**Kick-off: palletizing robot arm for hire**

A rental firm lets palletizing cells to food and drink packers for their busy months. It wants a four-axis robot arm with a carton gripper that survives strange operators, a new site every few weeks and dusty halls. We plan 120 a year.

**Work**
- 130 kg at the tool flange, gripper included, since customers also fit their own tools. Reach is 3,170 mm from the turning axis.
- Top speeds: 125°/s at the base, 115°/s at each arm joint, 400°/s at the tool.
- The base turns one whole turn, and the tool one turn either way from its middle.
- The tool stays level everywhere, also with the power off.
- The gripper takes cartons of 450 x 240 x 200 mm and 12 kg. It must not drop one if current or air fails.

**Interfaces**
- The firm's floor plates are 1,000 mm square, with eight M20 studs on a 750 mm circle, in pairs 20° apart on the diagonals. The base must stay within the plate.
- Tool face: ISO 9409-1-100-6-M8.
- The firm's control cabinet gives 400 V drives; the site gives 6 bar air. The cabinet is outside this job.

**Handling and abuse**
- At most 1,300 kg with the gripper, for the firm's trucks. A fork truck must be able to lift it; loose lifting gear may stay at the depot.
- Someone will run the base into the end of its turn at full speed, reach and load. That may cost only cheap parts.
- Motors and those cheap parts are changed on site with hand tools.

**Money and means**
Works cost should be about €30,000 without the cabinet. We are a machine shop that buys in rough parts and drives. Tooling for the whole robot is capped at €150,000, and two fitters build each one.

The designer's answer:

**What 130 kg at 3.17 m asks**

The payload weighs 130 x 9.81 = 1,275 N. I choose a lower arm of 1,280 mm and a forearm of 1,400. At their widest angle, 160°, they span 2,639 mm. With the shoulder 320 ahead of the waist and the flange 225 ahead of the wrist, the reach is 3,184 mm.

Because the tool stays level, the 225 offset loads the levelling gear and not the arm's drives. The payload therefore asks 1,275 x 2.64 = 3.4 kN m of the shoulder and 1,275 x 1.4 = 1.8 kN m of the elbow. With the arm's own weight I estimate 8.5 and 2.9 kN m.

**Level without a fifth motor**

A driven wrist would have to hold 1,275 x 0.225 = 287 N m all day. It would add a motor, a reducer and an amplifier, and its level would depend on a brake. Two parallelograms do the job with iron links: turret, lower arm, rear link and elbow plate; then elbow plate, forearm, upper rod and wrist.

They must stay away from dead centre. The rod's lever at the wrist is shortest with the forearm 15.5° above level: 396 x sin 17.4° = 118 mm, so the payload puts 287 / 0.118 = 2.4 kN in the rod. I end the forearm's rise there. The rear link's lever is never under 196 mm.

**Where the elbow's drive sits**

A motor in the turret could work the forearm through a crank, a long rod and a tail. That keeps weight off the arm, but adds links and bearings to buy, bore and fit. At the elbow, motor and reducer weigh 74 kg and cost the shoulder 74 x 9.81 x 1.26 = 0.9 kN m. I accept that, because the shoulder needs balancing anyway.

**Carrying half the shoulder's load**

Unbalanced, 8.5 kN m is beyond the 5.5 kW motor that suits the other large axes: 35 N m x 156 = 5.5 kN m. A counterweight 0.6 m behind the shoulder would need 4,400 / (9.81 x 0.6) = 750 kg, which breaks the mass limit.

Two nitrogen traction springs of 14 kN pull on a lug 157 mm from the axis instead. At full reach they give 28 x 0.157 = 4.4 kN m and leave 4.1 for the drive. They use 161 of their 185 mm stroke at the forward end of the range. If they lose their gas, the brake still holds: 72 x 156 = 11.2 kN m.

**Four drives, two motor sizes**

| Axis | Ratio | Motor speed at top speed | Rated torque | Steady need |
|---|---|---|---|---|
| Waist | 22:88 gears x 35.6 = 142 | 2,970 of 3,000 rpm | 4,000 N m | only acceleration |
| Shoulder | 156 | 2,990 of 3,000 rpm | 4,600 N m | 4,100 N m |
| Elbow | 156 | 2,990 of 3,000 rpm | 3,700 N m | 2,900 N m |
| Flange | 20:50 gears x 30 = 75 | 5,000 of 5,000 rpm | 380 N m | only acceleration |

One motor type serves three axes, which helps cost and the hire firm's spares. Cycloidal reducers also carry the joints on their own bearings. Waist and flange use hollow ones, so that lines can pass through the middle.

**Iron near the floor, aluminium past the elbow**

Base, turret, lower arm, links and balancer housing are ductile iron. The lower arm stands 150 mm beside the forearm's middle plane, so the load twists it; it is a hollow box, 233 by 146 with walls of 12 to 15. Forearm and wrist are A356-T6, because iron there would weigh 2.6 times as much at the end of the lever.

All of these are sand castings. Welded boxes need no patterns, but they need many hours of welding, stress relief and straightening on every robot. Permanent moulds for parts this long would not fit the tooling cap. Sand asks for 1.5° of draft, cores for the hollows, and raised pads wherever a cutter must reach.

Pins and shafts are turned from 42CrMo4 and ground. The links' pivots run on taper roller bearings, with lip seals and O-ringed caps against dust. The shafts of the forked pivots slip in by hand, and screwed end plates draw the cones on. Covers are laser-cut sheet.

**A whole turn, then a crash**

A fixed stop would take (40 + 50) / 262 rad, about 20°, out of the turn. So the turret's dog pushes a 50 mm slider that can move 100 mm along a guide bar. This frees the whole turn, with about 1° over at each end.

Full speed, reach and load carry an estimated 6.1 kJ. A 40 x 20 polyurethane buffer takes about 33 J, so rubber cannot do it. Behind each ring buffer stands a mild steel tube, 38 x 3.6 x 70, which should fold at about 130 kN over 47 mm: 130 x 0.047 = 6.1 kJ. The base's skirt is open there, so the bar draws out endwise for new sleeves.

There is no such room at the shoulder. A safety switch watches a raised track on the lower arm instead. Beyond 24° back and 35° forward, the speed allowed toward the stop falls to 5°/s at the range's end. A second switch holds the forearm to 20°/s over the top 12° of its range.

**A grip that outlasts the supply**

Four 70 mm cups hold 4 x 130 = 520 N against a carton's 118 N. Two side flaps press rubber pads on it, and should hold about 280 N by friction alone. Without current, normally open valves keep the ejectors running. Without air, non-return valves keep the vacuum and the flaps' pressure. Card leaks, though, so the flaps must be able to hold the carton alone, and twice its weight is usual. With 32 mm cylinders they would hold 180 N, at most 1.5 times the weight. I therefore take 40 mm ones, on bars 50 mm wide: 180 x (40 / 32)² = 281 N, or 2.4 times. That counts on a friction of 0.7 and leaves out that the carton's weight drags the flaps open, so tests must show that they hold twice the weight and that the cartons bear the push.

**Lines through five turning joints**

The harness rises through a 70 mm bore in the waist, with 850 mm or more to twist in. It runs up the arm in a 56 mm sleeve and hangs in a free loop at the wrist. A rotary union with a slip ring passes air and signals down the flange's axis, so nothing there winds up.

**Building and mending it**

Base and turret are joined in a stand that turns over, then set on the studs. Shoulder drive, lower arm, balancer, forearm, wrist, links, harness and gripper follow; the springs are charged only once they are in place. A motor comes off with four screws, bringing its pinion or input gear. Its brake goes with it, so the arm must be propped first: it may fall, and when folded and empty it may be swung up by the springs. Each robot therefore needs adjustable struts that lock shoulder and elbow both ways, still to be sized for 8.5 and 2.9 kN m. The turret's ear for a transport strut lies 0.2 m from the shoulder, where the load is at least 8.5 / 0.2 = 42.5 kN. The struts' lengths and pins, and their seats on turret and arm, have to be worked out for that.

**Check against the brief**

- Payload: the drives' ratings cover the estimated steady loads, but 6% more than 8.5 kN m would use up the shoulder's margin, so the arm's weights have to be summed; the castings' strength is to be tested. Reach: met, 3,184 mm.
- Top speeds: met by the gear ratios at base and tool; with the full payload to be tested. At the arm joints missed near the ends of the shoulder's travel and the top of the forearm's. At full reach the shoulder may go outward at only about 26°/s. Is full speed both ways over 24 + 35 = 59° of its travel enough for the firm? If not, a stronger brake or a stop that takes the arm's energy has to be worked out.
- Whole turn at the base, one turn either way at the tool: met.
- Level with power off: met by the links.
- Carton: met in size and weight, since cups and flaps suit its 450 x 240 and the suction is over four times its weight. Holding it on failure: to be tested.
- Base on its plate: met, 840 mm over the feet. Studs, 400 V and 6 bar: met. Tool face: missed at its rim, 133 mm where the standard has 125; the flange must be turned down there.
- Mass: not shown. About 1,200 kg is estimated with both fork brackets, 8% under the limit but without struts; the first robot must be weighed.
- Dust: the arm's pivots are sealed, the gripper's small bushes are not; to be tested.
- Fork truck: forks fit, with a bracket on each side of the turret and pockets 124 by 84 mm inside; the pose that keeps the weight between them has to be worked out. If only one stayed on, a driver might lift by it alone and tip the robot, so neither goes to the depot.
- Waist crash: to be tested. A drive still pushing at its peak adds 7.8 x 0.047 / 0.262 = 1.4 kJ, so it needs longer sleeves or a fast cut-off first. The stop holder's wall may yield at its surface, so it needs a stronger steel, and a look afterwards.
- Repairs with hand tools: missed until the struts are worked out, and then to be tested.
- Works cost and tooling: not costed; both must be priced against €30,000 and €150,000. The shared motor, the gas springs, the passive wrist and the sand castings serve them.
- Two fitters: to be tested; the bench-built groups serve this.

Two weak spots remain at the elbow. A full-speed hit on its stop bar costs the stop. The stop arm above the forearm takes a slow overrun, but a drive pushing on at its peak would bend the elbow plate and dent its bearings. The first needs a switch that slows the elbow ahead of the bar, the second a stronger plate with stronger bearings, or a torque limit near that stop; neither is in the model.

The model that follows has no struts yet. They must be in it before release; the shoulder's speed waits for the firm's answer.

design.py (build123d, millimetres) builds the pieces and their assembly, and ends with product, the parts list, where each made piece names the folder of its shop programs. Its other words: bodies: what moves as one, the first standing still; joins: how the copies of a body hold; joints: a tree, each at 0 in the pose drawn; loops: pins that close a linkage; couples: gears, screws, belts and cables; followers: pushed along until they touch; cables: drawn only; order: each copy with the way it comes from, and how far; show: about six seconds of the product at work; stands: false if it is held, hung or bolted down; mounted: what a wall, door or bench holds; pushed: stays until it is moved on; yearly: how many are made in a year; spec: the ratings, loads, sizes and flows of such a product; drives: what moves each axis; tools: tool points with their payload; unit: two parts of one bought reducer or screw. Part 1 of 5:

FILE: design.py
"""Four-axis palletizing robot, 130 kg, reach 3170, with a vacuum carton gripper."""

import math
from functools import cache

from build123d import *


# The links are drawn lying on their sides: X along the link, Z along its pivots, toward the near side.
# A "level" is a distance in that direction from the middle plane of waist, forearm and wrist.


def polar(r, angle, centre=(0, 0)):
    return (centre[0] + r * math.cos(math.radians(angle)), centre[1] + r * math.sin(math.radians(angle)))


def ring(circle, count, first=0, centre=(0, 0)):
    return [polar(circle / 2, first + 360 * k / count, centre) for k in range(count)]


def grid(dx, dy, centre=(0, 0)):
    return [(centre[0] + i * dx / 2, centre[1] + j * dy / 2) for i, j in ((-1, -1), (1, -1), (1, 1), (-1, 1))]


def plus(a, b):
    return (a[0] + b[0], a[1] + b[1])


def swung(wheels, angle, way=1, centre=(0, 0)):
    """Circles (out, aside, r), laid along a ray; "way" is the side to which they lie."""
    return [(*polar(way * aside, angle + 90, polar(out, angle, centre)), r) for out, aside, r in wheels[::way]]


# ---------------------------------------------------------------- skeleton and pose
SHOULDER = (-320, 675)
LOWER_ARM, FOREARM = 1280, 1400
REAR_CRANK, FRONT_CRANK = (538, 260), (-333, 215)  # short sides of the two parallelograms
FLANGE_AXIS, FLANGE_DROP = -225, -225  # from the wrist pivot
TRUNNION, LUG = (287, 670), (-17, -156)  # balancer: on the turret, on the lower arm
LINK_LEVEL = 150  # middle of lower arm, balancer, rear link and rod
BASE_TURN, ARM_ANGLE, FOREARM_ANGLE, GRIPPER_TURN = -40, 69.5, 181, 56
ARM_RANGE, ELBOW_RANGE = (45, 180), (25, 160)  # the lower arm from 45 back to 90 forward; the angle between the arms
FOREARM_RANGE, OVERRUN = (164.5, 295.5), 1  # the forearm from 15.5 above to 115.5 below level; how far past its range an axis meets its buffer
FOREARM_STOP = FOREARM_RANGE[0] - OVERRUN
FOREARM_TRIP = FOREARM_STOP + 13  # above this the limit switch allows 20 degrees a second only; from full speed the brake needs 11 degrees
# Between these angles the shoulder's switch sees its track. Past them the speed that it allows toward the stop falls evenly to 5 degrees a second at the range's end;
# at more, the drives are cut and the brakes drop. From full speed, reach and load the brake needs 18 degrees backward and 41 forward
ARM_TRIPS = (ARM_RANGE[0] - OVERRUN + 22, ARM_RANGE[1] + OVERRUN - 56)
ELBOW = polar(LOWER_ARM, ARM_ANGLE, SHOULDER)
WRIST = polar(FOREARM, FOREARM_ANGLE, ELBOW)
LINK_FOOT, ROD_NOSE = plus(SHOULDER, REAR_CRANK), plus(WRIST, FRONT_CRANK)
LUG_AT = polar(LUG[1], ARM_ANGLE + 90, polar(LUG[0], ARM_ANGLE, SHOULDER))
BALANCER_SPAN = math.dist(LUG_AT, TRUNNION)
BALANCER_ANGLE = math.degrees(math.atan2(TRUNNION[1] - LUG_AT[1], TRUNNION[0] - LUG_AT[0]))

# ---------------------------------------------------------------- shop standards
DRAFT, LEAD = 1.5, 1  # of sand castings; lead-in chamfer of seats
PRESS, FIT, SNUG = 0.05, 0.03, 0.02  # interference of ground pins in their eyes, of outer rings (N7) and dowels, and of inner rings (m5)
PITCH = {3: 0.5, 4: 0.7, 5: 0.8, 6: 1, 8: 1.25, 10: 1.5, 12: 1.75, 16: 2, 20: 2.5, 24: 3}
CLEAR = {3: 3.4, 4: 4.5, 5: 5.5, 6: 6.6, 8: 9, 10: 11, 12: 13.5, 16: 17.5, 20: 22}
SINK = {5: 10, 6: 11, 8: 15, 10: 18, 12: 20, 16: 26, 20: 33}  # counterbores
HEAD = {3: (5.5, 2.5), 4: (7, 3), 5: (8.5, 4), 6: (10, 5), 8: (13, 6), 10: (16, 8), 12: (18, 10), 16: (24, 14), 20: (30, 17)}  # ISO 4762: head, key
COVER_T, COVER_TAP, SPOT_FACE = 3, 13, 1
G18, G18_PITCH, DRAIN_L = 9.73, 0.907, 8  # the thread of the air fittings and the drain plugs
ZERO_D, ZERO_DEPTH = 8, 12  # each axis has a pair of reamed holes, which a gauge pin brings in line to zero its encoder
ZERO_POSE = {"arm": 120, "elbow": 100}  # the lower arm's angle and the angle between the arms; waist and flange are then at the middle of their ranges
BUFFER, LARGE_BUFFER, BUFFER_TAP = (40, 20, 10), (50, 20, 10), 14  # polyurethane: across, high, stud


class Sizes:
    """A named group of sizes."""

    def __init__(self, **sizes):
        self.__dict__.update(sizes)


# ---------------------------------------------------------------- passive pivots, inside
# Taper roller bearings 32008 and 30210 (bore, od, t, b, c, and the radii of the cup's raceway), slotted nuts KM8 and KM10, lip seals on the land.
# Their abutments: "land" behind the cone, "plate" before it, "shoulder" behind the cup, and "seal" before it, which leaves the cage its room.
# End plates and the pinions' washers: across, thickness under the sunk head of their screw, and full thickness.
SMALL = Sizes(bore=40, od=68, t=19, b=19, c=14.5, race=(28.2, 31.8), land=50, seal=65, shoulder=60, plate=(46, 6, 14), screw=(10, 30), tap=26, body=42, nut=58, nut_t=9, eye=65, sleeve=8, spigot=9, cap=110, circle=88, ear=40)
LARGE = Sizes(bore=50, od=90, t=21.75, b=20, c=17, race=(36.7, 41.6), land=60, seal=85, shoulder=80, plate=(58, 8, 18), screw=(12, 35), tap=29, body=52, nut=70, nut_t=11, eye=73, sleeve=6, spigot=14, cap=132, circle=110, ear=54)
SEAL_T, SEAT_FLOOR, THRUST_T, CAP_T, CAP_SINK, CAP_TAP = 8, 14, 5, 12, 6.5, 17
SHIM = 0.5  # between each cap and its outer ring, chosen at assembly
EYE_T, EYE_GAP = 50, 5  # the eye that a pin is pressed into, and its distance from the next link
PIN_SEAT, PIN_HEAD, PIN_HEAD_T, PIN_CIRCLE = 52, 82, 8, 68
CAP_EAR = Sizes(out=75, r=19, step=3, bracket=130, plate=-65)  # beside the rear link's caps: a tapped ear for the transport strut, closed by a screw

# ---------------------------------------------------------------- drives
# Servo motors with brake, encoder and shaft seal: flanges 180 and 100 square.
BIG_MOTOR = Sizes(square=180, flange=18, length=300, spigot=114.3, spigot_t=5, circle=200, screw=12, shaft=35, shaft_l=65, collar=9, key=(10, 8, 40), key_top=20.5, encoder=(96, 40), socket=(68, 28), end_screw=8, o_ring=124, ring_z=-1)
SMALL_MOTOR = Sizes(square=100, flange=10, length=140, spigot=95, spigot_t=3, circle=115, screw=8, shaft=19, shaft_l=55, collar=5, key=(6, 6, 36), key_top=12, encoder=(52, 22), socket=(38, 17), end_screw=6, o_ring=90, ring_z=4)
FACE_GROOVE, FACE_CORD = (3.4, 2), 2.5  # width and depth of the groove of a static O-ring, and its cord
# Cycloidal reducers: z = 0 is the case flange's seat, the carrier's face is at z = out.
WAIST_RV = Sizes(flange=440, t=30, pilot=376, pilot_l=20, case=72, carrier=330, out=90, back=26, hollow=90, circle=412, screw=12, count=24, out_screw=16, ratio=35.6)
SHOULDER_RV = Sizes(flange=325, t=25, pilot=284, pilot_l=20, case=70, carrier=250, out=86, back=34, hollow=40, circle=304, screw=12, count=24, out_screw=16, ratio=156, planet=108)
ELBOW_RV = Sizes(flange=295, t=25, pilot=255, pilot_l=20, case=70, carrier=226, out=86, back=34, hollow=40, circle=276, screw=10, count=24, out_screw=16, ratio=156, planet=94)
WRIST_RV = Sizes(flange=160, t=20, pilot=130, pilot_l=15, case=45, carrier=104, out=54, back=40, hollow=36, circle=146, screw=6, count=12, out_screw=8, ratio=30)
CARRIER_ANGLES = [group + step for group in (-25, 95, 215) for step in (-27, -9, 9, 27)]
WAIST_PILOT, WAIST_CUP = WAIST_RV.pilot + 0.1, WAIST_RV.carrier + 0.1  # the seats of its case and carrier, with the play that milling at this size asks
WAIST_RV.holes, WRIST_RV.holes = ring(280, 12, 15), ring(84, 12, 15)
SHOULDER_RV.holes, ELBOW_RV.holes = [polar(100, a) for a in CARRIER_ANGLES], [polar(95, a) for a in CARRIER_ANGLES]
WAIST_RV.first, SHOULDER_RV.first, ELBOW_RV.first, WRIST_RV.first = 7.5, 0, 0, 0  # the waist's case screws pass to each side of its pinion
CARRIER_LEVEL, CARRIER_PILOT = 80, 5  # axes 2 and 3
CASE_LEVEL = CARRIER_LEVEL - SHOULDER_RV.out
MOTOR_LEVEL, GREASE_LEVEL, BOSS_HOLLOW = -130, -65, (78, -100)
INPUT_SLEEVE, INPUT_SEAL, INPUT_SEAL_DEPTH, INPUT_HOLE = LARGE.land, LARGE.seal, 24, 72
WAIST_GEARS = Sizes(module=3, pinion=22, wheel=88, face=26, high=33, sleeve=90, sleeve_bore=83, circle=130, screw=8, sink=12, hub=56, washer=(44, 4, 11), motor=BIG_MOTOR)
WRIST_GEARS = Sizes(module=2, pinion=20, wheel=50, face=17, high=21, sleeve=40, sleeve_bore=32, circle=62, screw=5, sink=6, hub=32, washer=(28, 3, 8), motor=SMALL_MOTOR)
BACKLASH = 0.12
for gears in (WAIST_GEARS, WRIST_GEARS):
    gears.centres = gears.module * (gears.pinion + gears.wheel) / 2
    gears.pinion_l = gears.motor.shaft_l - gears.motor.collar + 0.5
# Grease goes in at a nipple on the motor's side, where a plug lets the air out, through the reducer to a recess in its carrier's face, and out at a drain in the next link.
ARM_NIPPLES, CARRIER_RECESS = [(0, -106), (0, 106)], 3
FLOAT = (0.02, 0.5)  # play round and over the outer ring of a centre gear's bearing

# ---------------------------------------------------------------- base: X toward the connectors
BASE_R, BASE_WALL, BASE_TOP, BASE_FOOT_T, BASE_FOOT_R, BASE_SIDE_R = 340, 13, 220, 28, 420, 372
BASE_DECK, BASE_DECK_T, BASE_PAD_R, BASE_PAD_UNDER = 140, 18, 178, 105
BASE_PARTING, BASE_ROOF = 4, BASE_DECK - 8 - BASE_DECK_T
BASE_NOTCH = (-44, 60)  # the skirt is open between these angles from the connectors
BASE_CORNERS = (45, 135, 225, 315)
BASE_RIB = Sizes(t=24, start=148, toe=275, flare=30)
ANCHORS = [polar(375, corner + side) for corner in BASE_CORNERS for side in (-10, 10)]
ANCHOR_L, EYE_BOLTS = 50, [polar(380, corner) for corner in BASE_CORNERS]
BOX_FACE, BOX_W, BOX_H, BOX_WINDOW = 392, 210, 136, (176, 88)
BOX_MID = 68
BOX_SCREWS = [(y, BOX_MID + z) for y in (-70, 0, 70) for z in (-55, 55)]
SOCKETS = {"Power": (50, (-55, BOX_MID + 12)), "Encoder": (25, (-2, BOX_MID + 20)), "Signal": (25, (-2, BOX_MID - 20)), "Air": (16, (-70, BOX_MID - 31))}  # thread and place
EARTH_STUD, EARTH_SCREW = (-40, BOX_MID - 33), (270, -45)  # in the connector plate, and in the roof of the hollow
BOARD, BOARD_AT, BOARD_HOLES, STANDOFF = (62, 76, 1.6), (52, BOX_MID), grid(54, 68), 20
BOARD_R, CELL_AT, CELL_WINDOW, CELL_COVER, CELL_SPAN = 2, (12, 10), (26, 44), (40, 70), 58  # the cell faces a window of the plate
WAIST_TUBE = Sizes(od=80, bore=70, seat=82, collar=90, t=4, grip=35, length=242)
BASE_CLAMP, BASE_DRAIN, BOX_DRAIN = (215, 0), (0, 95), (345, 60)  # the harness's clamp; the drain in the pad, and in the box's far wall
WAIST_ZERO, WAIST_ZERO_BOSS = polar(314, 135), 16
# The waist's stop slides between two ring buffers, so that a whole turn is free. Behind each a soft steel sleeve folds up at about 130 kN over 47,
# which takes the 6.1 kJ of full speed, reach and load
WAIST_STOP = Sizes(r=262, angle=14, sole=144, floor=34, axis=60, high=85, wide=50, wall=32, rod=30, travel=50, slider=(50, 103), ring=10, ring_bore=29.6, washer=(31, 4), sleeve=(38, 3.6, 70), grip=17, tie=27)
WAIST_STOP.gap = WAIST_STOP.slider[0] + 2 * (WAIST_STOP.travel + WAIST_STOP.ring + WAIST_STOP.washer[1] + WAIST_STOP.sleeve[2])
HOLDER_SCREWS, HOLDER_DOWELS, HOLDER_TAP = [(x, 0) for x in (-135, -85, 85, 135)], [(-40, 0), (40, 0)], 31
DOWEL_16 = Sizes(length=30, seat=18, hole=(16.05, 13))  # pressed so deep into the casting; its slip hole in the other piece

# ---------------------------------------------------------------- turret
TURRET_SEAT = BASE_DECK + WAIST_RV.out
TURRET_UNDER, TURRET_FLOOR, TURRET_RIM, TURRET_RING_R = 300, 318, 360, 228
TURRET_PLAN = [(266, -254, 30), (266, 254, 30), (-225, 254, 30), (-292, 90, 30), (-292, -100, 30), (-225, -254, 30)]
WAIST_MOTOR_AT, WAIST_MOTOR_SEAT, WAIST_WHEEL_Z = (0, WAIST_GEARS.centres), 338, 272
WAIST_BOSS, WAIST_NIPPLES = 342, [(105, 0), (-60, -100)]
WAIST_BEARING, WAIST_BEARING_Z, WAIST_SEAL = (90, 115, 13), 305, (80, 100, 10)  # 61818
WAIST_ROOF, WAIST_SEAL_TOP = 303, 332
CHEEK_NEAR, CHEEK_FAR = 65, -82
CHEEK = [(*SHOULDER, 200), (-485, 425, -98), (-288, 335, 25), (-145, 335, 25)]
CHEEK_BACK = [(*SHOULDER, 176), (-440, 440, -84), (-262, 335, 25), (-160, 335, 25)]
CHEEK_EAR, CHEEK_EAR_HOLES = (-517, 672), [(-522, 672), (-503, 604)]
CHEEK_WINDOW, CHEEK_PAD, LEG_WINDOW = (-284, 416), (112, 66), (50, 40, 18)
FRONT_STOP = Sizes(r=202, dog=80, levels=(101, 144), top=166)  # two buffers under the hub meet a dog of the lower arm, whose face lies at this angle
FRONT_STOP.angle = ARM_RANGE[1] + OVERRUN + FRONT_STOP.dog
FRONT_LUG = [(186, BUFFER[1] + 4, 4), (217, BUFFER[1] + 4, 4), (200, 82, 6), (174, 82, 6)]
SHOULDER_ZERO = (192, 70)  # radius and angle on the lower arm
ARM_SWITCH = Sizes(r=220, angle=108, gap=2.5, d=18, pitch=1, thread_l=46, length=65, nut=(24, 4))  # M18 x 1 barrel with an M12 plug, IEC 60947-5-2
SWITCH_EAR = Sizes(r=19, root=(186, 22, 6), far=34, near=51, pad=30, seat=31)  # on the cheek's rim, behind the lower arm; the switch is screwed through it
LEG_HOLLOW = {(CHEEK_FAR + 14, -40): [(-258, 356, 22), (-176, 356, 22), (-165, 590, 10), (*SHOULDER, -156), (-345, 500, 10)],  # between two levels
              (-40, -8): [(-258, 356, 22), (-176, 356, 22), (-168, 530, 14), (*SHOULDER, -186), (-320, 470, 14)],
              (-8, CHEEK_NEAR - 14): [(-275, 356, 22), (-160, 356, 22), (-150, 560, 12), (*SHOULDER, -186), (-362, 470, 14)]}
BRIDGE_TOP, HORN_TOP, HORN_T = 800, 770, 30
BRIDGE_ARCH = (10, 590, -162)  # the bridge braces the cheek against the far horn; this arch keeps it deep under the link bracket's toe, behind the balancer
NEAR_HORN = [(*TRUNNION, 72), (318, 748, 16), (252, 748, 16), (228, 668, 60), (-75, 490, -115), (-70, 324, 14), (278, 324, 14), (447, 490, -152)]
FAR_HORN = [(*TRUNNION, 72), (318, 748, 16), (122, 792, -27), (78, 783, 12), (-190, 775, 20), (-135, 600, 20), (-45, 690, -62), BRIDGE_ARCH, (170, 324, 14), (278, 324, 14), (447, 490, -152)]
HORN_FACE, HORN_HOLES = 135, ring(160, 2, 68, TRUNNION)  # outer faces of the trunnion bosses, from the balancer's middle
FAR_PARTING, NEAR_PARTING = LINK_LEVEL - HORN_FACE + 28, LINK_LEVEL + HORN_FACE - 18  # where each horn's draft turns
BRACKET_SCREWS, BRACKET_DOWEL, BRACKET_FOOT = (245, 315), 280, 112
FORK_FACE, FORK_SCREWS = 288, [(-125, 327), (125, 327)]
STOP_SCREWS, GUARD_SCREWS = [(-94, -45), (-48, -45)], [(0, -45), (70, -45)]
DOG = Sizes(long=160, flange=28, root=64, tip=40, nose=18, high=65, t=45, tap=30)  # the waist's dog is a T, which lies along its way
DOG_HOLES, DOG_DOWELS, DOG_SEAT = ring(116, 2), ring(44, 2), TURRET_UNDER - 4
STOP_BLOCK, STOP_LEVELS, BUFFER_LEVEL, BUFFER_REACH = (-108, -35, 40), (27, 70, 125), 104, 286  # front, back, height; far end, step, near end
STOP_CORBEL, STOP_DOWELS = (-80, 36), [(-71, -45), (-54, -80)]  # front and depth of the corbel under the buffer
GUARD = (-28, 100, 36, 42)  # front, back, foot, height
CLAMP_SPAN, CLAMP_RISE, SLEEVE_D = 84, 37, 56
TURRET_CLAMP = (30, -160)

# ---------------------------------------------------------------- lower arm
ARM_FAR, ARM_NEAR, ARM_PARTING, ARM_WALL, ARM_EDGE = 77, 223, 100, 12, 22
ARM_REAR, ARM_FRONT = -58, 175
ARM_SEAT = CARRIER_LEVEL - CARRIER_PILOT
HUB_R, HUB_LEVEL, HEAD_R, HEAD_LEVEL, HEAD_DISH, HEAD_FLOOR = 180, 122, 160, 160, 132, 114
HUB_DISH, HUB_DISH_DEPTH = (80, 128, 76, 234, 20), 5
ARM_BOX = [(10, 22, 52), (200, ARM_REAR + 60, 60), (960, ARM_REAR + 60, 60), (1095, 68, 35), (1095, ARM_FRONT - 35, 35), (-10, ARM_FRONT - 40, 40)]
ARM_EAR = [(*LUG, 52), (105, -95, 52), (290, -205, -150), (330, -10, 30), (40, 10, 30)]
ARM_HEAD = [(860, -5, 35), (905, -275, -232), (1160, -168, 30), (1246, -246, -76), (1322, -181, 20), (1420, -175, -60), (LOWER_ARM, 0, HEAD_R), (900, 110, 40)]
HEAD_HOLLOW = [(985, -20, 14), (905, -275, -246), (1160, -168, 16), (1195, -150, 10), (LOWER_ARM, 0, -148), (1185, 132, 8), (1080, 132, 8)]
ARM_SCREW_SEAT, SHAFT_SEAT, LUG_FACE, YOKE_GAP = 106, 118, 212, 178
ARM_PAD, ARM_WINDOWS, ARM_STRIPS = 227, [(468, 60), (868, 60)], (564, 767)
STRIP_HOLES = (-25, 59, 122)
STOP_BAR = Sizes(inner=166, outer=212, start=226, end=290, t=50, holes=[polar(184, a) for a in (233, 283)], bush=(18, 10), screw=80, tap=33)  # shear bushes: across, and depth in each piece
ARM_DOG = [(172, 6, 6), (216, 6, 6), (204, 70, 6), (178, 70, 6)]
TRACK_W, TRACK_LEVEL = 24, ARM_FAR - 6  # a raised arc on the far face, which the shoulder's switch sees
ARM_TRACK = (ARM_SWITCH.r - TRACK_W / 2, ARM_SWITCH.r + TRACK_W / 2, ARM_SWITCH.angle - ARM_TRIPS[1], ARM_SWITCH.angle - ARM_TRIPS[0])
ARM_DRAIN, HEAD_DRAIN = (-63, 29), Sizes(angle=35, level=92, r=60)
ELBOW_ZERO = (188, 55)  # radius and angle on the forearm
ELBOW_SHAFT = Sizes(flange=150, t=16, circle=116, pilot=50, body=76)
# The yoke's pin is stepped: its screw draws the bearing's inner ring and a spacer against a boss of the far ear
YOKE_PIN = Sizes(d=40, neck=50, land=48, head=70, t=6, gap=1, boss=125, floor=104, seat=191, puller=(24, 20), peg=polar(33, -35))
LUG_TAP, LUG_TAP_LEVEL = plus(LUG, (54, 4)), 205
HATCH, HATCH_WINDOW, HATCH_SCREWS = (136, 100), (96, 62), (112, 78)

# ---------------------------------------------------------------- forearm: +Y is its underside
FOREARM_ROWS = [(40, 144, 65), (500, 108, 65), (1000, 70, 60), (1390, 41, 52)]  # along, half depth, half width
FOREARM_WALL, FOREARM_EDGE = 10, 18
FOREARM_HUB_R, FOREARM_HUB_NEAR, FOREARM_HUB_FAR, TIP_R, TIP_FACE = 163, 68, -78, 58, 60
FOREARM_DOGS = [(STOP_BAR.start - 180 + ELBOW_RANGE[0] - OVERRUN, -1), (STOP_BAR.end - 180 + ELBOW_RANGE[1] + OVERRUN, 1)]  # where each buffer's tip lies, and to which side its dog
DOG_BUFFER = Sizes(r=189, level=44, top=FOREARM_HUB_NEAR + 2)
FOREARM_BOSS, FLAG = (228, 0), Sizes(r=96, wide=28, level=-56)  # for the user's fittings; what the limit switch sees
STOP_ANVIL = Sizes(x=235, y=-135, long=60, level=38, top=64)  # a pad on the forearm's top, which meets the stop arm's buffer
SIDE_HATCH, SIDE_PAD = (706, 0), 68
FOREARM_SLOT = [(200, -76, 6), (207, -54, 6)]  # a recess for the elbow's zero mark
TOP_HATCH, TOP_PAD, TOP_COVER, TOP_WINDOW = 535, -116, (168, 96), (112, 52)
TOP_SCREWS = [(TOP_HATCH + dx, dz) for dx in (-66, 0, 66) for dz in (-37, 37)]
FOREARM_OUTLET, OUTLET_D, OUTLET_FACE, OUTLET_T = 1265, 46, 57, 20
OUTLET_PAD, OUTLET_SCREWS, OUTLET_TAP, GLAND_T = (88, 62, 24), ring(68, 2), 14, 8
HUB_PAD, HUB_PAD_LEVEL, HUB_CLAMP, BRACKET_T = (-122, 0), -88, (-195, 20), 5  # the sleeve ends behind the elbow's motor

# ---------------------------------------------------------------- elbow plate, rear link, rod
PLATE_FAR = LINK_LEVEL + EYE_T / 2 + EYE_GAP
PLATE_NEAR = PLATE_FAR + SMALL.eye
PLATE_PARTING, PLATE_HALF, PLATE_WEB, PLATE_RIM = 208, 25, 8, 12
PLATE = [(0, 0, 40), (790, -1010, -1240), (*REAR_CRANK, 50), (62, 905, -742), (*FRONT_CRANK, 50)]
PLATE_POCKET = 130  # the far face is solid ahead of this, and bears the stop arm's twist
PLATE_WINDOW, PLATE_HOLES = (96, 134, 54, 134, 15), [polar(82, angle) for angle in (29, 78)]
PLATE_BOSS, PLATE_BOSS_LEVEL = (114, 126), 226
# The stop arm reaches from the plate's far face over the forearm, and ends its rise; heights are from the forearm's middle line
STOP_ARM = Sizes(t=50, seat=172, low=40, high=198, holes=(58, 118), shelf_screws=(110, 160))
SHELF_CLAMP = (100, 138)  # the sleeve's clamp on its shelf: ahead of the stop arm, and its level
LINK_BOW, LINK_W, LINK_T, LINK_POCKETS, LINK_HOLES = 184, 88, 42, [(220, 585), (695, 1060)], (175, 640, 1105)
LINK_R = (LOWER_ARM**2 / 4 + LINK_BOW**2) / (2 * LINK_BOW)
LINK_CENTRE = (LOWER_ARM / 2, LINK_R - LINK_BOW)
LINK_EYE_R = 50
ROD_H, ROD_T, ROD_RIBS, ROD_POCKET_END, WEB_T = 60, 30, (268, 553, 700, 847, 1132), 170, 12

# ---------------------------------------------------------------- wrist
WRIST_HALF, WRIST_WALL, WRIST_FRONT, WRIST_UNDER = 113, 12, -358, -60
WRIST_SIDE = [(0, 0, 60), (-228, 160, 42), (WRIST_FRONT + 36, 190, 36), (WRIST_FRONT + 14, WRIST_UNDER + 14, 14), (-180, WRIST_UNDER - 12, -12), (-152, -112, 14)]
WRIST_EAR, WRIST_NOTCH = 66, 110
WRIST_RIBS, WRIST_RIB_LEVEL, WRIST_RIB_R = [(26, 43), (-215, 189), (-322, 215), (-348, 190), (-348, -30)], 72, 14  # a rim inside the near wall carries the rod's eye
WRIST_RING_R, WRIST_SEAT, WRIST_WHEEL_Y, WRIST_MOTOR_Y = 85, -150, -42, 13
WRIST_BOSSES, WRIST_CLIP, CLIP_LEVEL = ring(66, 2, 0, (FLANGE_AXIS, -15)), (-95, -38), 72
RING_BOSS, RING_HOLES = (-250, -82), Sizes(y=-124, angles=(-90, -113), depth=6)
ZERO_BRACKET = Sizes(wide=24, t=10, level=-90, dowels=(-80, -120), screw=-100, dowel_seat=11)  # behind the wrist's ring; it carries the mate of the flange's zero hole
UNION = Sizes(d=34, neck=28, start=20, high=76, thread=26, thread_l=8, peg=(45, 0), port=(0, 6), lead=(0, -6))  # air union and slip ring on the wrist's tube
TOOL_SOCKET, TOOL_AIR, LIMIT_SWITCH = (-150, 60), (-200, 60), polar(86, FOREARM_TRIP)  # in the far wall
WRIST_NIPPLES = [(4, -42), (4, 42)]
WRIST_BEARING, WRIST_BEARING_Y, WRIST_SEAL, WRIST_SEAL_TOP = (40, 52, 7), -21, (30, 47, 7), -6  # 61808
WRIST_TUBE = Sizes(od=30, bore=25, seat=32, collar=38, t=3, grip=12, length=214)
TOOL_FLANGE = Sizes(d=133, t=25, pilot=63, pilot_depth=9, recess=4, circle=100, dowel=8)  # ISO 9409-1-100-6-M8
FLANGE_DRAIN = Sizes(d=5, z=14.5, r=23)

# ---------------------------------------------------------------- balancer: X runs back from the trunnions
BARREL_R, BARREL_BORE, BARREL_Y, BARREL_FRONT, BARREL_REAR, BARREL_BLOCK = 73, 122, 75, -290, 158, 108
BARREL_NOSE, BARREL_WALL, BARREL_FACE, BARREL_SIGHT, SIGHT_D = 18, 22, 75, 135, 27
TRUNNION_DEPTH, LID_T, LID_SCREWS = 32, 12, [(y, z) for y in (-130, 0, 130) for z in (-56, 56)]
GAS = Sizes(d=118, length=424, rod=25, nose=40, collar=130, collar_t=8, stroke=185, thread=20, thread_l=63, flats=22)  # nitrogen traction spring
YOKE_T, YOKE_EYE, YOKE_FACE, YOKE_ARM, YOKE_SPOT = 45, 51, 85, 40, (36, 2)
YOKE_BEARING, YOKE_SHOULDER = (40, 80, 28), 72  # sealed spherical roller bearing 2208
CIRCLIP = Sizes(t=2.5, groove=(83.5, 2.65), back=7, lug=8.5, gap=10, hole=3)  # DIN 472, 80 x 2.5

# ---------------------------------------------------------------- fork bracket
FORK_T, FORK_BAR, FORK_Z, FORK_X = 20, 257, (190, 258, 358), 248
POCKET_R, GUSSET_T, POCKET = 12, 8, (140, 100, 8, 90)  # tube: wide, high, wall, long

# ---------------------------------------------------------------- gripper: z = 0 at the tool flange, X along the carton
ADAPTER_D, ADAPTER_T, PILLAR_D, PILLARS = 150, 14, 20, ring(122, 4, 45)
DECK_T, TOP_DECK, LOW_DECK = 10, -135, -228  # upper faces
DECK_L, TOP_DECK_W, LOW_DECK_W = 350, 270, 304
DECK_WAY_D = 30
DECK_WAYS, VALVES, VALVE_SCREWS, EJECTOR_SCREWS, SENSOR_AT = grid(280, 200), [(-118, 0), (118, 0)], 96, 48, (0, 60)
CUPS, CUP_D, CUP_H, EJECTOR_RING = grid(280, 164), 70, 49, 20
FLAP_ROD_D, PIVOT_BUSH, G14 = 12, (8, 10, 7.5), 13.16
CARTON = (450, 240, 200)
FLAP_HINGE, FLAP_CRANK, FLAP_CRANK_ANGLE, FLAP_L, FLAP_T, FLAP_TILT = (175, -246), 30, 24, 175, 3, 6
FLAP_TAIL, FLAP_DROP, FLAP_HALF, CHEEK_T = -11, 15, 173.5, 8
FLAP_PAD = Sizes(along=161, r=12, high=20, long=300)  # rubber
BAR_PIVOT, BAR_SECTION, CYLINDER_X, CYLINDER_STROKE = (260, -168), (50, 16), 130, 50
CHEEK_SCREWS = [(120, TOP_DECK - DECK_T / 2), (120, LOW_DECK - DECK_T / 2), (142, LOW_DECK - DECK_T / 2)]


# ================================================================ features
SIDE = Plane.XZ  # a link's plane, as it stands in the robot


def outline(wheels, inset=0):
    """The face inside a taut belt round circles (x, y, r), anticlockwise; a negative r is a hollow."""
    wheels = [(x, y, r - inset) for x, y, r in wheels]
    pairs = list(zip(wheels, wheels[1:] + wheels[:1]))
    normals = [math.degrees(math.atan2(b[1] - a[1], b[0] - a[0]) - math.acos((a[2] - b[2]) / math.dist(a[:2], b[:2]))) for a, b in pairs]
    edges = []
    for (a, b), here, after in zip(pairs, normals, normals[1:] + normals[:1]):
        edges.append(Edge.make_line(polar(a[2], here, a), polar(b[2], here, b)))
        if b[2]:
            turn = (after - here) % 360 if b[2] > 0 else -((here - after) % 360)
            edges.append(Edge.make_three_point_arc(*(polar(b[2], here + turn * k, b) for k in (0, 0.5, 1))))
    return Face(Wire(edges))


def disc(r, centre=(0, 0)):
    return Face(Wire.make_circle(r, Plane((*centre, 0))))


def pad(length, width, r, centre=(0, 0)):
    return outline([(*p, r) for p in grid(length - 2 * r, width - 2 * r, centre)])


def kidney(inner, outer, start, end, r, centre=(0, 0)):
    """A piece of a ring between two angles, with round corners."""
    arcs = [[polar(radius, a, centre) for a in (start, (start + end) / 2, end)] for radius in (outer, inner)]
    face = Face(Wire([Edge.make_three_point_arc(*arcs[0]), Edge.make_line(arcs[0][2], arcs[1][2]), Edge.make_three_point_arc(*arcs[1][::-1]), Edge.make_line(arcs[1][0], arcs[0][0])]))
    return face.fillet_2d(r, face.vertices())


def rise(face, start, end, edge=0, on=Plane.XY, draft=DRAFT):
    """A drafted extrusion of a round-cornered face from one level to another, its far edge rounded."""
    high, way, lean = abs(end - start), math.copysign(1, end - start), math.radians(draft)
    centre = ((high - edge) * math.tan(lean) + edge / math.cos(lean), high - edge)
    flank = [(0, 0), *(polar(edge, a, centre) for a in (180 - draft, 135, 90))]  # inset and height
    walls, rim = [], []
    for run in face.edges():
        foot, heading = run @ 0, run % 0
        left = 1 if face.is_inside(run @ 0.5 + Vector(0, 0, 0.05).cross(run % 0.5)) else -1
        p = [foot + Vector(0, 0, left).cross(heading) * inset + Vector(0, 0, way * z) for inset, z in flank]
        for line in [Edge.make_line(*p[:2])] + ([Edge.make_three_point_arc(*p[1:])] if edge else []):
            if run.geom_type == GeomType.LINE:
                walls.append(Face.extrude(line, run @ 1 - foot))
            else:
                walls.append(Face.revolve(line, math.degrees(run.length / run.radius), Axis(run.arc_center, (foot - run.arc_center).cross(heading))))
        rim.append(max(walls[-1].edges(), key=lambda e: way * (e @ 0.5).Z))
    return on.offset(start).location * Solid(Shell([face, *walls, Face(Wire(rim))]))


def slab(face, low, parting, high, edge=0, on=Plane.XY):
    """The face drawn both ways from a parting."""
    return rise(face, parting, high, edge, on).fuse(rise(face, parting, low, edge, on))


def prism(face, start, end, on=Plane.XY):
    return on.offset(start).location * Solid.extrude(face, (0, 0, end - start))


def spun(profile):
    """A solid of revolution about Z through the corners (r, z)."""
    return Solid.revolve(Face(Wire.make_polygon([(r, 0, z) for r, z in profile])), 360, Axis.Z)


def top(z, points=((0, 0),), on=Plane.XY):
    """Places on a face that looks along Z."""
    return [on.location * Pos(x, y, z) for x, y in points]


def under(z, points=((0, 0),), on=Plane.XY):
    """Places on a face that looks against Z."""
    return [place * Rot(180, 0, 0) for place in top(z, points, on)]


class Bore(BasePartObject):
    """A stepped hole, each step (diameter, depth from the face), with a lead-in; "free" clears its width above the face."""

    def __init__(self, *steps, lead=0, free=0):
        mouth = steps[0][0] / 2 + lead
        profile, last = [(0, free), (mouth, free), (mouth, 0)], lead
        for d, depth in steps:
            profile += [(d / 2, -last), (d / 2, -depth)]
            last = depth
        super().__init__(spun(list(dict.fromkeys(profile + [(0, -last)]))).clean(), mode=Mode.SUBTRACT)


class Tapped(Bore):
    """A blind metric thread, drilled two pitches deeper."""

    def __init__(self, d, depth):
        super().__init__((d, depth), (d - PITCH[d], depth + 2 * PITCH[d]))


class Sunk(Bore):
    """A screw's clearance hole under its head's seat, and the counterbore above."""

    def __init__(self, d, grip, sink):
        super().__init__((SINK[d], 0), (CLEAR[d], grip), free=sink)


class DowelSeat(Bore):
    """A casting's reamed hole for a 16 dowel."""

    def __init__(self):
        super().__init__((16 - FIT, DOWEL_16.seat + 1.5), (15.8, DOWEL_16.seat + 2))


def broken(profile):
    """A turned profile whose corners (r, z, chamfer) are broken."""
    out = []
    for before, (r, z, *c), after in zip(profile[-1:] + profile, profile, profile[1:] + profile[:1]):
        out += [(r + (p[0] - r) * c[0] / math.dist(p[:2], (r, z)), z + (p[1] - z) * c[0] / math.dist(p[:2], (r, z))) for p in (before, after)] if c else [(r, z)]
    return out


def lathe(profile):
    """Sketches the half section and revolves it."""
    with BuildSketch(Plane.XZ) as section:
        Polygon(*broken(profile), align=None)
    revolve(section.sketch, Axis.Z)


def blend(r, where=lambda point: True):
    """Rounds the inside corners that the last feature has made."""
    fillet([edge for edge in edges(Select.NEW) if where(edge @ 0.5)], r)


def cap_holes(pivot, centre=(0, 0)):
    return ring(pivot.circle, 4, 45, centre)


def pin_holes(centre):
    return ring(PIN_CIRCLE, 3, 90, centre)


def motor_holes(motor, centre=(0, 0)):
    return ring(motor.circle, 4, 45, centre)


def case_holes(rv, centre=(0, 0)):
    return ring(rv.circle, rv.count, rv.first, centre)


def clamp_holes(centre, angle=90):
    return ring(CLAMP_SPAN, 2, angle, centre)


def overhung_seat(pivot):
    return ((pivot.od - FIT, pivot.eye - SEAT_FLOOR), (pivot.seal, pivot.eye))


def facing(at, level, angle, on=Plane.XY, lean=0):
    """A place on a side face, which looks out at this angle and leans back by "lean"."""
    return on.location * Pos(*at, level) * Rot(0, 0, angle) * Rot(0, 90 - lean, 0)


def dog_buffer(r, level, angle, way, centre=(0, 0), on=Plane.XY, lean=0):
    """The seat of a buffer whose tip lies on the ray at this angle."""
    return facing(swung([(r, BUFFER[1], 0)], angle, way, centre)[0][:2], level, angle - 90 * way, on, lean)


def floating_seat(bearing, depth):
    return (bearing[1] + FLOAT[0], depth + bearing[2] + FLOAT[1])


WAIST_SEATS = (floating_seat(WAIST_BEARING, WAIST_BEARING_Z - WAIST_ROOF), (WAIST_SEAL[1], WAIST_SEAL_TOP - WAIST_ROOF))
WRIST_SEATS = (floating_seat(WRIST_BEARING, 0), (WRIST_SEAL[1], WRIST_SEAL_TOP - WRIST_BEARING_Y), (WRIST_TUBE.od + 2, -WRIST_BEARING_Y))
WRIST_MOTOR_SEAT = (SMALL_MOTOR.spigot, SMALL_MOTOR.spigot_t + FACE_GROOVE[1])  # an O-ring lies under the spigot
MOTOR_SEAT = ((BIG_MOTOR.spigot, BIG_MOTOR.spigot_t + 1), (INPUT_SEAL, INPUT_SEAL_DEPTH))


# ================================================================ castings
# Each has its outer body with stock on the faces that are machined, its cores, and the finished piece.
BOX_PLANE = Plane.YZ
STOP_SEAT = Plane(Pos(*polar(WAIST_STOP.r, WAIST_STOP.angle), WAIST_STOP.sole) * Rot(0, 0, WAIST_STOP.angle + 90))
STOP_PAD = (WAIST_STOP.gap + 2 * WAIST_STOP.wall - 12, WAIST_STOP.wide)
BOX_WALL = under(-BOX_W / 2 - 5, [BOX_DRAIN], SIDE)


def base_rib(corner):
    """It slopes from the reducer's pad down to the wall's lower edge, and flares into the wall over a foot."""
    half, flare, wall = BASE_RIB.t / 2, BASE_RIB.flare, BASE_R - BASE_WALL - 3
    aside = half + flare
    out = math.sqrt((wall - flare + 2) ** 2 - aside**2)
    horn = polar(wall + 5, math.degrees(math.atan2(aside, out)) + 4)
    plan = [(BASE_RIB.start + half, 0, half), (out, -aside, -flare), (horn[0], -horn[1], 4), (wall + 4, 0, 6), (*horn, 4), (out, aside, -flare)]
    slope = outline([(0, 0, 0), (BASE_R, 0, 0), (BASE_R, BASE_PARTING, 0), (BASE_RIB.toe, BASE_PARTING + 40, -40), (BASE_PAD_R - 10, BASE_PAD_UNDER - 19, 20), (0, BASE_PAD_UNDER + 1, 0)])
    return Rot(0, 0, corner) * rise(outline(plan), BASE_ROOF + 1, BASE_PARTING).cut(prism(slope, -100, 100, SIDE)).solid()


@cache
def base_body(stock=0):
    with BuildPart() as base:
        add(rise(disc(BASE_SIDE_R), BASE_PARTING, BASE_FOOT_T - 8, 6))
        add(rise(disc(BASE_R), BASE_PARTING + 4, BASE_TOP, 4))
        blend(12)
        add([slab(kidney(BASE_R - 8, BASE_FOOT_R, corner - 21, corner + 21, 30), -stock, BASE_PARTING, BASE_FOOT_T - 3) for corner in BASE_CORNERS])  # feet
        add([rise(kidney(BASE_R + 12, BASE_FOOT_R - 22, corner - 14, corner + 14, 20), 10, BASE_FOOT_T + stock) for corner in BASE_CORNERS])
        add(rise(pad(140, BOX_W + 8, 5, (BOX_FACE - 70 + 6, 0)), BASE_PARTING, BOX_H))  # connector box
        blend(8, lambda point: point.Z > BOX_H - 1)
        add(rise(disc(BASE_R - BASE_WALL - 4), BASE_TOP + 1, BASE_DECK - 8, 6), mode=Mode.SUBTRACT)  # trough round the reducer
        add(rise(kidney(BASE_R - 60, BASE_R + 60, *BASE_NOTCH, 14), BASE_TOP + 1, BOX_H + 2, 8, draft=3), mode=Mode.SUBTRACT)
        add(rise(disc(BASE_PAD_R), BASE_DECK - 10, BASE_DECK + CARRIER_PILOT + stock))
        blend(8)
        add(rise(pad(*STOP_PAD, 20), stock, BASE_DECK - 12 - WAIST_STOP.sole, on=STOP_SEAT, draft=-DRAFT))
        add(rise(disc(WAIST_ZERO_BOSS + 2, WAIST_ZERO), BASE_DECK - 10, BASE_TOP - 1))
        # Underside: a hollow with ribs between the feet and the reducer's pad
        add(rise(disc(BASE_R - BASE_WALL - 1), -stock - 1, BASE_ROOF, 8), mode=Mode.SUBTRACT)
        add(rise(disc(BASE_PAD_R - 8), BASE_ROOF + 1, BASE_PAD_UNDER - stock))
        blend(5)
        add([base_rib(corner) for corner in BASE_CORNERS])
        add([rise(disc(18), BASE_ROOF + 1 - WAIST_STOP.sole, BASE_ROOF - 10 - WAIST_STOP.sole, 3, Plane(place)) for place in top(0, HOLDER_SCREWS, STOP_SEAT)])
    return base.part


def base_core():
    """The way from the hollow to the connectors."""
    return prism(pad(*BOX_WINDOW, 12, (0, BOX_MID)), BASE_R - 70, BOX_FACE + 12, BOX_PLANE)


def make_base():
    with BuildPart() as base:
        add(base_body())
        add(base_core(), mode=Mode.SUBTRACT)
        split(bisect_by=BOX_PLANE.offset(BOX_FACE), keep=Keep.BOTTOM)
        with Locations(top(BASE_DECK + CARRIER_PILOT)):
            Bore((WAIST_CUP, CARRIER_PILOT), (WAIST_TUBE.seat, 45), lead=LEAD)
        with Locations(under(BASE_PAD_UNDER)):
            Bore((WAIST_TUBE.seat, 2), lead=LEAD)
        with Locations(under(BASE_PAD_UNDER, [BASE_DRAIN]), BOX_WALL):
            Bore((G18, BASE_DECK - BASE_PAD_UNDER))
        with Locations(top(0, HOLDER_SCREWS, STOP_SEAT)):
            Tapped(16, HOLDER_TAP)
        with Locations(top(0, HOLDER_DOWELS, STOP_SEAT)):
            DowelSeat()
        with Locations(top(BASE_TOP - 1, [WAIST_ZERO])):
            Bore((ZERO_D, ZERO_DEPTH))
        with Locations(under(BASE_PAD_UNDER, WAIST_RV.holes)):
            Bore((CLEAR[16], BASE_DECK - BASE_PAD_UNDER))
        with Locations(top(BASE_FOOT_T, ANCHORS)):  # M20 anchors on a 750 circle
            Bore((CLEAR[20], BASE_FOOT_T))
        with Locations(top(BASE_FOOT_T, EYE_BOLTS)):
            Bore((16, BASE_FOOT_T))
        with Locations(top(BOX_FACE, BOX_SCREWS, BOX_PLANE), under(BASE_ROOF, [EARTH_SCREW, *clamp_holes(BASE_CLAMP)])):
            Tapped(6, COVER_TAP)
    return base.part


def motor_boss(stock, centre=(0, 0), on=Plane.XY):
    return rise(pad(BIG_MOTOR.square + 10, BIG_MOTOR.square + 10, 24, centre), GREASE_LEVEL - 5, MOTOR_LEVEL - stock, on=on)


def reducer_room(rv, near, stock, centre=(0, 0), on=Plane.XY):
    """What a cheek or hub is cored to round a reducer: flange, grease room and the way for the input gear."""
    rim, room = rv.flange / 2 + 3, rv.pilot / 2 - 5
    return on.location * Pos(*centre) * spun([(0, near + 1), (rim + 2, near + 1), (rim, CASE_LEVEL + stock), (room, CASE_LEVEL + stock), (room - 1.5, GREASE_LEVEL + 8), (room - 10, GREASE_LEVEL),
                                              (BOSS_HOLLOW[0] + 1, GREASE_LEVEL), BOSS_HOLLOW, (INPUT_HOLE / 2, BOSS_HOLLOW[1]), (INPUT_HOLE / 2, MOTOR_LEVEL - stock - 1), (0, MOTOR_LEVEL - stock - 1)])


DOG_PLANE = Plane(Pos(*polar(WAIST_STOP.r, WAIST_STOP.angle + 180), DOG_SEAT) * Rot(0, 0, WAIST_STOP.angle + 90) * Rot(180, 0, 0))
FRONT_BUFFERS = [dog_buffer(FRONT_STOP.r, level, FRONT_STOP.angle, 1, SHOULDER, SIDE) for level in FRONT_STOP.levels]
CHEEK_ZERO = polar(SHOULDER_ZERO[0], SHOULDER_ZERO[1] + ZERO_POSE["arm"], SHOULDER)
SWITCH_AT = polar(ARM_SWITCH.r, ARM_SWITCH.angle, SHOULDER)
SWITCH_SEAT = under(SWITCH_EAR.seat, [SWITCH_AT], SIDE)
HORN_TAPS = top(LINK_LEVEL + HORN_FACE - 1, HORN_HOLES, SIDE)

@cache
def turret_floor(stock=0):
    with BuildPart() as floor:
        add(rise(outline(TURRET_PLAN), TURRET_RIM, TURRET_UNDER, 8))
        add(rise(outline(TURRET_PLAN, 16), TURRET_RIM + 1, TURRET_FLOOR, 6), mode=Mode.SUBTRACT)
        add(rise(disc(TURRET_RING_R + 2), TURRET_UNDER + 2, TURRET_SEAT - stock))
        blend(10)
        add(rise(pad(184, 184, 20, WAIST_MOTOR_AT), TURRET_FLOOR - 2, WAIST_MOTOR_SEAT + stock))
        blend(4)
        add(rise(disc(64), TURRET_FLOOR - 2, WAIST_BOSS, 8))
        blend(4)
        add([rise(pad(34, 108, 12, TURRET_CLAMP), TURRET_FLOOR - 2, TURRET_RIM), rise(pad(DOG.long + 6, DOG.t + 5, 10), DOG_SEAT - TURRET_RIM, stock, on=DOG_PLANE)])
        add([rise(pad(52, 43, 4, (x, side * (FORK_FACE - 18.5))), TURRET_RIM, TURRET_UNDER - 3) for side in (-1, 1) for x, _ in FORK_SCREWS])  # seats of the fork brackets
    return floor.part


def gear_room(stock):
    """The grease room of the waist's gears."""
    r = WAIST_RV.pilot / 2 - 4
    room = spun([(0, TURRET_SEAT - stock - 1), (r, TURRET_SEAT - stock - 1), (r - 2, TURRET_UNDER - 6), (r - 11, WAIST_ROOF), (42, WAIST_ROOF), (42, WAIST_BOSS + 1), (0, WAIST_BOSS + 1)])
    pinion = prism(disc(42, WAIST_MOTOR_AT), WAIST_WHEEL_Z - 5, WAIST_MOTOR_SEAT + stock + 1)
    return room.fuse(pinion, prism(disc(WAIST_GEARS.washer[0] / 2 + 5, WAIST_MOTOR_AT), WAIST_WHEEL_Z - 16, WAIST_WHEEL_Z))


def leg_hollow():
    return [prism(outline(wheels), *levels, SIDE) for levels, wheels in LEG_HOLLOW.items()] + [prism(pad(*LEG_WINDOW, CHEEK_WINDOW), CHEEK_FAR - 1, CHEEK_NEAR + 10, SIDE)]


@cache
def turret_uprights(stock=0):
    near, far = LINK_LEVEL + HORN_FACE, LINK_LEVEL - HORN_FACE
    with BuildPart() as uprights:
        add(slab(outline(CHEEK), -24, 0, CHEEK_NEAR, 10, SIDE))
        add(rise(outline(CHEEK_BACK), 0, CHEEK_FAR, 12, SIDE))
        blend(4)
        add(motor_boss(stock, SHOULDER, SIDE))
        blend(5)
        add(slab(outline([(*CHEEK_EAR, 34), (*CHEEK_EAR_HOLES[1], 24), (-470, 640, 30)]), 22, 40, CHEEK_NEAR + 3, 4, SIDE))
        blend(4, lambda point: -point.Y < CHEEK_NEAR - 1)
        add(rise(pad(*CHEEK_PAD, 32, CHEEK_WINDOW), 0, CHEEK_NEAR + 4 + stock, on=SIDE))
        blend(3)
        out, aside, r = SWITCH_EAR.root
        ear = swung([(out, -aside, r), (ARM_SWITCH.r, 0, SWITCH_EAR.r), (out, aside, r)], ARM_SWITCH.angle, 1, SHOULDER)
        add(slab(outline(ear), SWITCH_EAR.far, FAR_PARTING, SWITCH_EAR.near, 2, SIDE))
        blend(3)
        add(rise(disc(SWITCH_EAR.pad / 2, SWITCH_AT), FAR_PARTING, SWITCH_EAR.seat - stock, on=SIDE))
        add(prism(outline(swung(FRONT_LUG, FRONT_STOP.angle, 1, SHOULDER)), CHEEK_NEAR - 10, FRONT_STOP.top, SIDE))
        add(slab(outline(NEAR_HORN), near - 3 - HORN_T, NEAR_PARTING, near - 3, 6, SIDE))
        add(slab(outline(FAR_HORN), far + 12, FAR_PARTING, far + 14 + HORN_T, 6, SIDE))
        blend(6)
        add(slab(disc(LARGE.cap / 2 + 2, TRUNNION), near - LARGE.ear, NEAR_PARTING, near + stock, on=SIDE))
        add(slab(disc(LARGE.cap / 2 + 2, TRUNNION), far - stock, FAR_PARTING, far + LARGE.ear, on=SIDE))
        for y in (-LINK_LEVEL - BRACKET_FOOT, -LINK_LEVEL + BRACKET_FOOT):  # seats of the link bracket
            add(prism(pad(112, 44, 10, (BRACKET_DOWEL, y)), HORN_TOP - 44, HORN_TOP + stock))
        add(prism(pad(206, 38, 10, (-9, STOP_SCREWS[0][1])), BRIDGE_TOP - 36, BRIDGE_TOP + stock))
        (front, deep), back = STOP_CORBEL, STOP_BLOCK[1]
        add(prism(pad(back - front, STOP_LEVELS[2] - 40, 8, ((front + back) / 2, -(STOP_LEVELS[2] + 40) / 2)), BRIDGE_TOP - deep + 1, BRIDGE_TOP + stock))
        add(reducer_room(SHOULDER_RV, CHEEK_NEAR + 3, stock, SHOULDER, SIDE), mode=Mode.SUBTRACT)
    return uprights.part


@cache
def turret_body(stock=0):
    with BuildPart() as turret:
        add(turret_floor(stock))
        add(turret_uprights(stock))
        blend(6, lambda point: point.X > 0 and point.Y > -100)
        add([gear_room(stock), *leg_hollow()], mode=Mode.SUBTRACT)
    return turret.part


def make_turret():
    with BuildPart() as turret:
        add(turret_body())
        add([prism(pad(400, 100, 1, (0, 330)), side * FORK_FACE, side * (FORK_FACE + 10), SIDE) for side in (-1, 1)], mode=Mode.SUBTRACT)
        with Locations(top(FORK_FACE, FORK_SCREWS, SIDE), under(-FORK_FACE, FORK_SCREWS, SIDE)):
            Tapped(20, 29)
        # Waist
        with Locations(under(TURRET_SEAT)):
            Bore((WAIST_PILOT, WAIST_RV.pilot_l + 2), lead=LEAD)
        with Locations(under(WAIST_ROOF)):
            Bore(*WAIST_SEATS, lead=LEAD)
        with Locations(under(TURRET_SEAT, case_holes(WAIST_RV))):
            Tapped(12, 24)
        with Locations(top(TURRET_FLOOR, WAIST_NIPPLES), under(CHEEK_FAR, [plus(SHOULDER, p) for p in ARM_NIPPLES], SIDE)):
            Bore((6, 19))
        with Locations(top(WAIST_MOTOR_SEAT, [WAIST_MOTOR_AT])):
            Bore(MOTOR_SEAT[0], lead=LEAD)
        with Locations(top(WAIST_MOTOR_SEAT, motor_holes(BIG_MOTOR, WAIST_MOTOR_AT)), under(MOTOR_LEVEL, motor_holes(BIG_MOTOR, SHOULDER), SIDE)):
            Tapped(12, 21)
        # Shoulder
        with Locations(top(CASE_LEVEL, [SHOULDER], SIDE)):
            Bore((SHOULDER_RV.pilot, SHOULDER_RV.pilot_l + 2), lead=LEAD)
        with Locations(top(CASE_LEVEL, case_holes(SHOULDER_RV, SHOULDER), SIDE)):
            Tapped(12, 24)
        with Locations(under(MOTOR_LEVEL, [SHOULDER], SIDE)):
            Bore(*MOTOR_SEAT, lead=LEAD)
        with Locations(top(CHEEK_NEAR + 3, CHEEK_EAR_HOLES, SIDE)):  # for a strut that holds the arm in transport
            Bore((18, 30))
        with Locations(top(CHEEK_NEAR + 3, [CHEEK_ZERO], SIDE)):
            Bore((ZERO_D, ZERO_DEPTH))
        with Locations(top(TURRET_FLOOR, [WAIST_ZERO])):
            Bore((ZERO_D, TURRET_FLOOR - TURRET_UNDER))
        with Locations(FRONT_BUFFERS):
            Tapped(BUFFER[2], BUFFER_TAP)
        with Locations(SWITCH_SEAT):
            Bore((ARM_SWITCH.d, SWITCH_EAR.near - SWITCH_EAR.seat))
        with Locations(HORN_TAPS):  # for the user's fittings
            Tapped(6, 10)
        with Locations(top(CHEEK_NEAR + 4, ring(66, 2, 0, CHEEK_WINDOW), SIDE), top(TURRET_RIM, clamp_holes(TURRET_CLAMP)), top(BRIDGE_TOP, GUARD_SCREWS)):
            Tapped(6, COVER_TAP)
        # Horns
        faces = (top, LINK_LEVEL + HORN_FACE), (under, LINK_LEVEL - HORN_FACE)
        with Locations(*[look(level, [TRUNNION], SIDE) for look, level in faces]):
            Bore((LARGE.od - FIT, LARGE.ear), lead=LEAD)
        with Locations(*[look(level, cap_holes(LARGE, TRUNNION), SIDE) for look, level in faces]):
            Tapped(6, CAP_TAP)
        with Locations(top(HORN_TOP, bracket_holes(BRACKET_SCREWS)), top(BRIDGE_TOP, STOP_SCREWS)):
            Tapped(12, 24)
        with Locations(top(0, DOG_HOLES, DOG_PLANE)):
            Tapped(16, DOG.tap)
        with Locations(top(BRIDGE_TOP, STOP_DOWELS), top(0, DOG_DOWELS, DOG_PLANE)):
            DowelSeat()
        with Locations(top(HORN_TOP, bracket_holes([BRACKET_DOWEL]))):
            Bore((10 - FIT, 14), (9.8, 16))
    return turret.part


def bracket_holes(xs):
    return [(x, -LINK_LEVEL + side * BRACKET_FOOT) for side in (-1, 1) for x in xs]


BRACKET_SOLE = HORN_TOP - LINK_FOOT[1]
BRACKET_FACE, BRACKET_SLOT, BRACKET_SEAT = EYE_T / 2 + EYE_GAP + SMALL.ear, EYE_T / 2 + EYE_GAP, 22
BRACKET_NEAR, BRACKET_FAR = ([(0, 0, 60), (toe, BRACKET_SOLE - 20, 12), (108, BRACKET_SOLE - 20, 12), (80, -82, 38)] for toe in (8, -108))
SOLE = Plane(origin=(-LINK_FOOT[0], BRACKET_SOLE, -LINK_LEVEL), x_dir=(1, 0, 0), z_dir=(0, 1, 0))  # the horns' tops, seen from the bracket
ACROSS = Plane(origin=(0, 0, 0), x_dir=(0, 0, -1), z_dir=(1, 0, 0))  # a section across a link


def both_sides(half):
    return Face(Wire.make_polygon(half + [(-x, y) for x, y in reversed(half)]))


def cap_ear(angle, centre=(0, 0)):
    return outline([(*polar(out, angle, centre), CAP_EAR.r) for out in (CAP_EAR.out - 30, CAP_EAR.out)])


BRACKET_EAR, BRACKET_EAR_AT = BRACKET_FACE - CAP_EAR.step + 1, [polar(CAP_EAR.out, CAP_EAR.bracket)]
BRACKET_EARS = top(BRACKET_EAR, BRACKET_EAR_AT) + under(-BRACKET_EAR, BRACKET_EAR_AT)


@cache
def bracket_body(stock=0):
    """Its origin is the rear link's lower pivot."""
    sole = BRACKET_SOLE
    flank = [(HORN_FACE - 1 + stock / 24, sole - stock), (HORN_FACE - 2, sole + 24), (BRACKET_FACE - 3, -58), (BRACKET_FACE - 3, 70)]
    with BuildPart() as bracket:
        add(rise(outline(BRACKET_NEAR), 0, 140))
        add(rise(outline(BRACKET_FAR), 0, -140))
        add(prism(both_sides(flank), -150, 150, ACROSS), mode=Mode.INTERSECT)
        recess = rise(outline([(-8, -70, 10), (20, sole + 26, 10), (96, sole + 26, 10), (88, -80, 14), (56, -40, 8)]), 140, 60)
        add(recess.cut(prism(both_sides([(z - 14, y) for z, y in flank]), -150, 150, ACROSS)), mode=Mode.SUBTRACT)
        add(slab(disc(SMALL.cap / 2 + 2), -BRACKET_FACE - stock, 0, BRACKET_FACE + stock))
        blend(2)
        add(slab(cap_ear(CAP_EAR.bracket), -BRACKET_EAR, 0, BRACKET_EAR))
    return bracket.part


def bracket_core():
    """The arch over the balancer and the slot for the link, with a tie between the legs."""
    sole = BRACKET_SOLE
    arch = prism(both_sides([(85, sole - 30), (83, sole + 30), (62, sole + 75), (BRACKET_SLOT, sole + 105), (BRACKET_SLOT, 90)]), -150, 150, ACROSS)
    return arch.cut(prism(pad(76, 26, 10, (66, sole + 93)), -80, 80))


def make_link_bracket():
    with BuildPart() as bracket:
        add(bracket_body())
        add(bracket_core(), mode=Mode.SUBTRACT)
        with Locations(top(BRACKET_FACE), under(-BRACKET_FACE)):
            Bore((SMALL.od - FIT, SMALL.ear), lead=LEAD)
        with Locations(top(BRACKET_FACE, cap_holes(SMALL)), under(-BRACKET_FACE, cap_holes(SMALL))):
            Tapped(6, CAP_TAP)
        with Locations(BRACKET_EARS):
            Tapped(12, 21)
        with Locations(top(BRACKET_SEAT, bracket_holes(BRACKET_SCREWS), SOLE)):
            Sunk(12, BRACKET_SEAT, 70)
        with Locations(under(0, bracket_holes([BRACKET_DOWEL]), SOLE)):
            Bore((10.05, 12), (9.8, 14))
    return bracket.part


ALONG = Plane.XZ  # a section along a link: x, level
ARM_ZEROS = [polar(*SHOULDER_ZERO), polar(ELBOW_ZERO[0], ELBOW_ZERO[1] + 180 - ZERO_POSE["elbow"], (LOWER_ARM, 0))]
HEAD_DRAIN.mouth = facing(polar(HEAD_R, HEAD_DRAIN.angle, (LOWER_ARM, 0)), HEAD_DRAIN.level, HEAD_DRAIN.angle)
HEAD_DRAIN.inlet = under(CARRIER_LEVEL, [polar(HEAD_DRAIN.r, HEAD_DRAIN.angle, (LOWER_ARM, 0))])
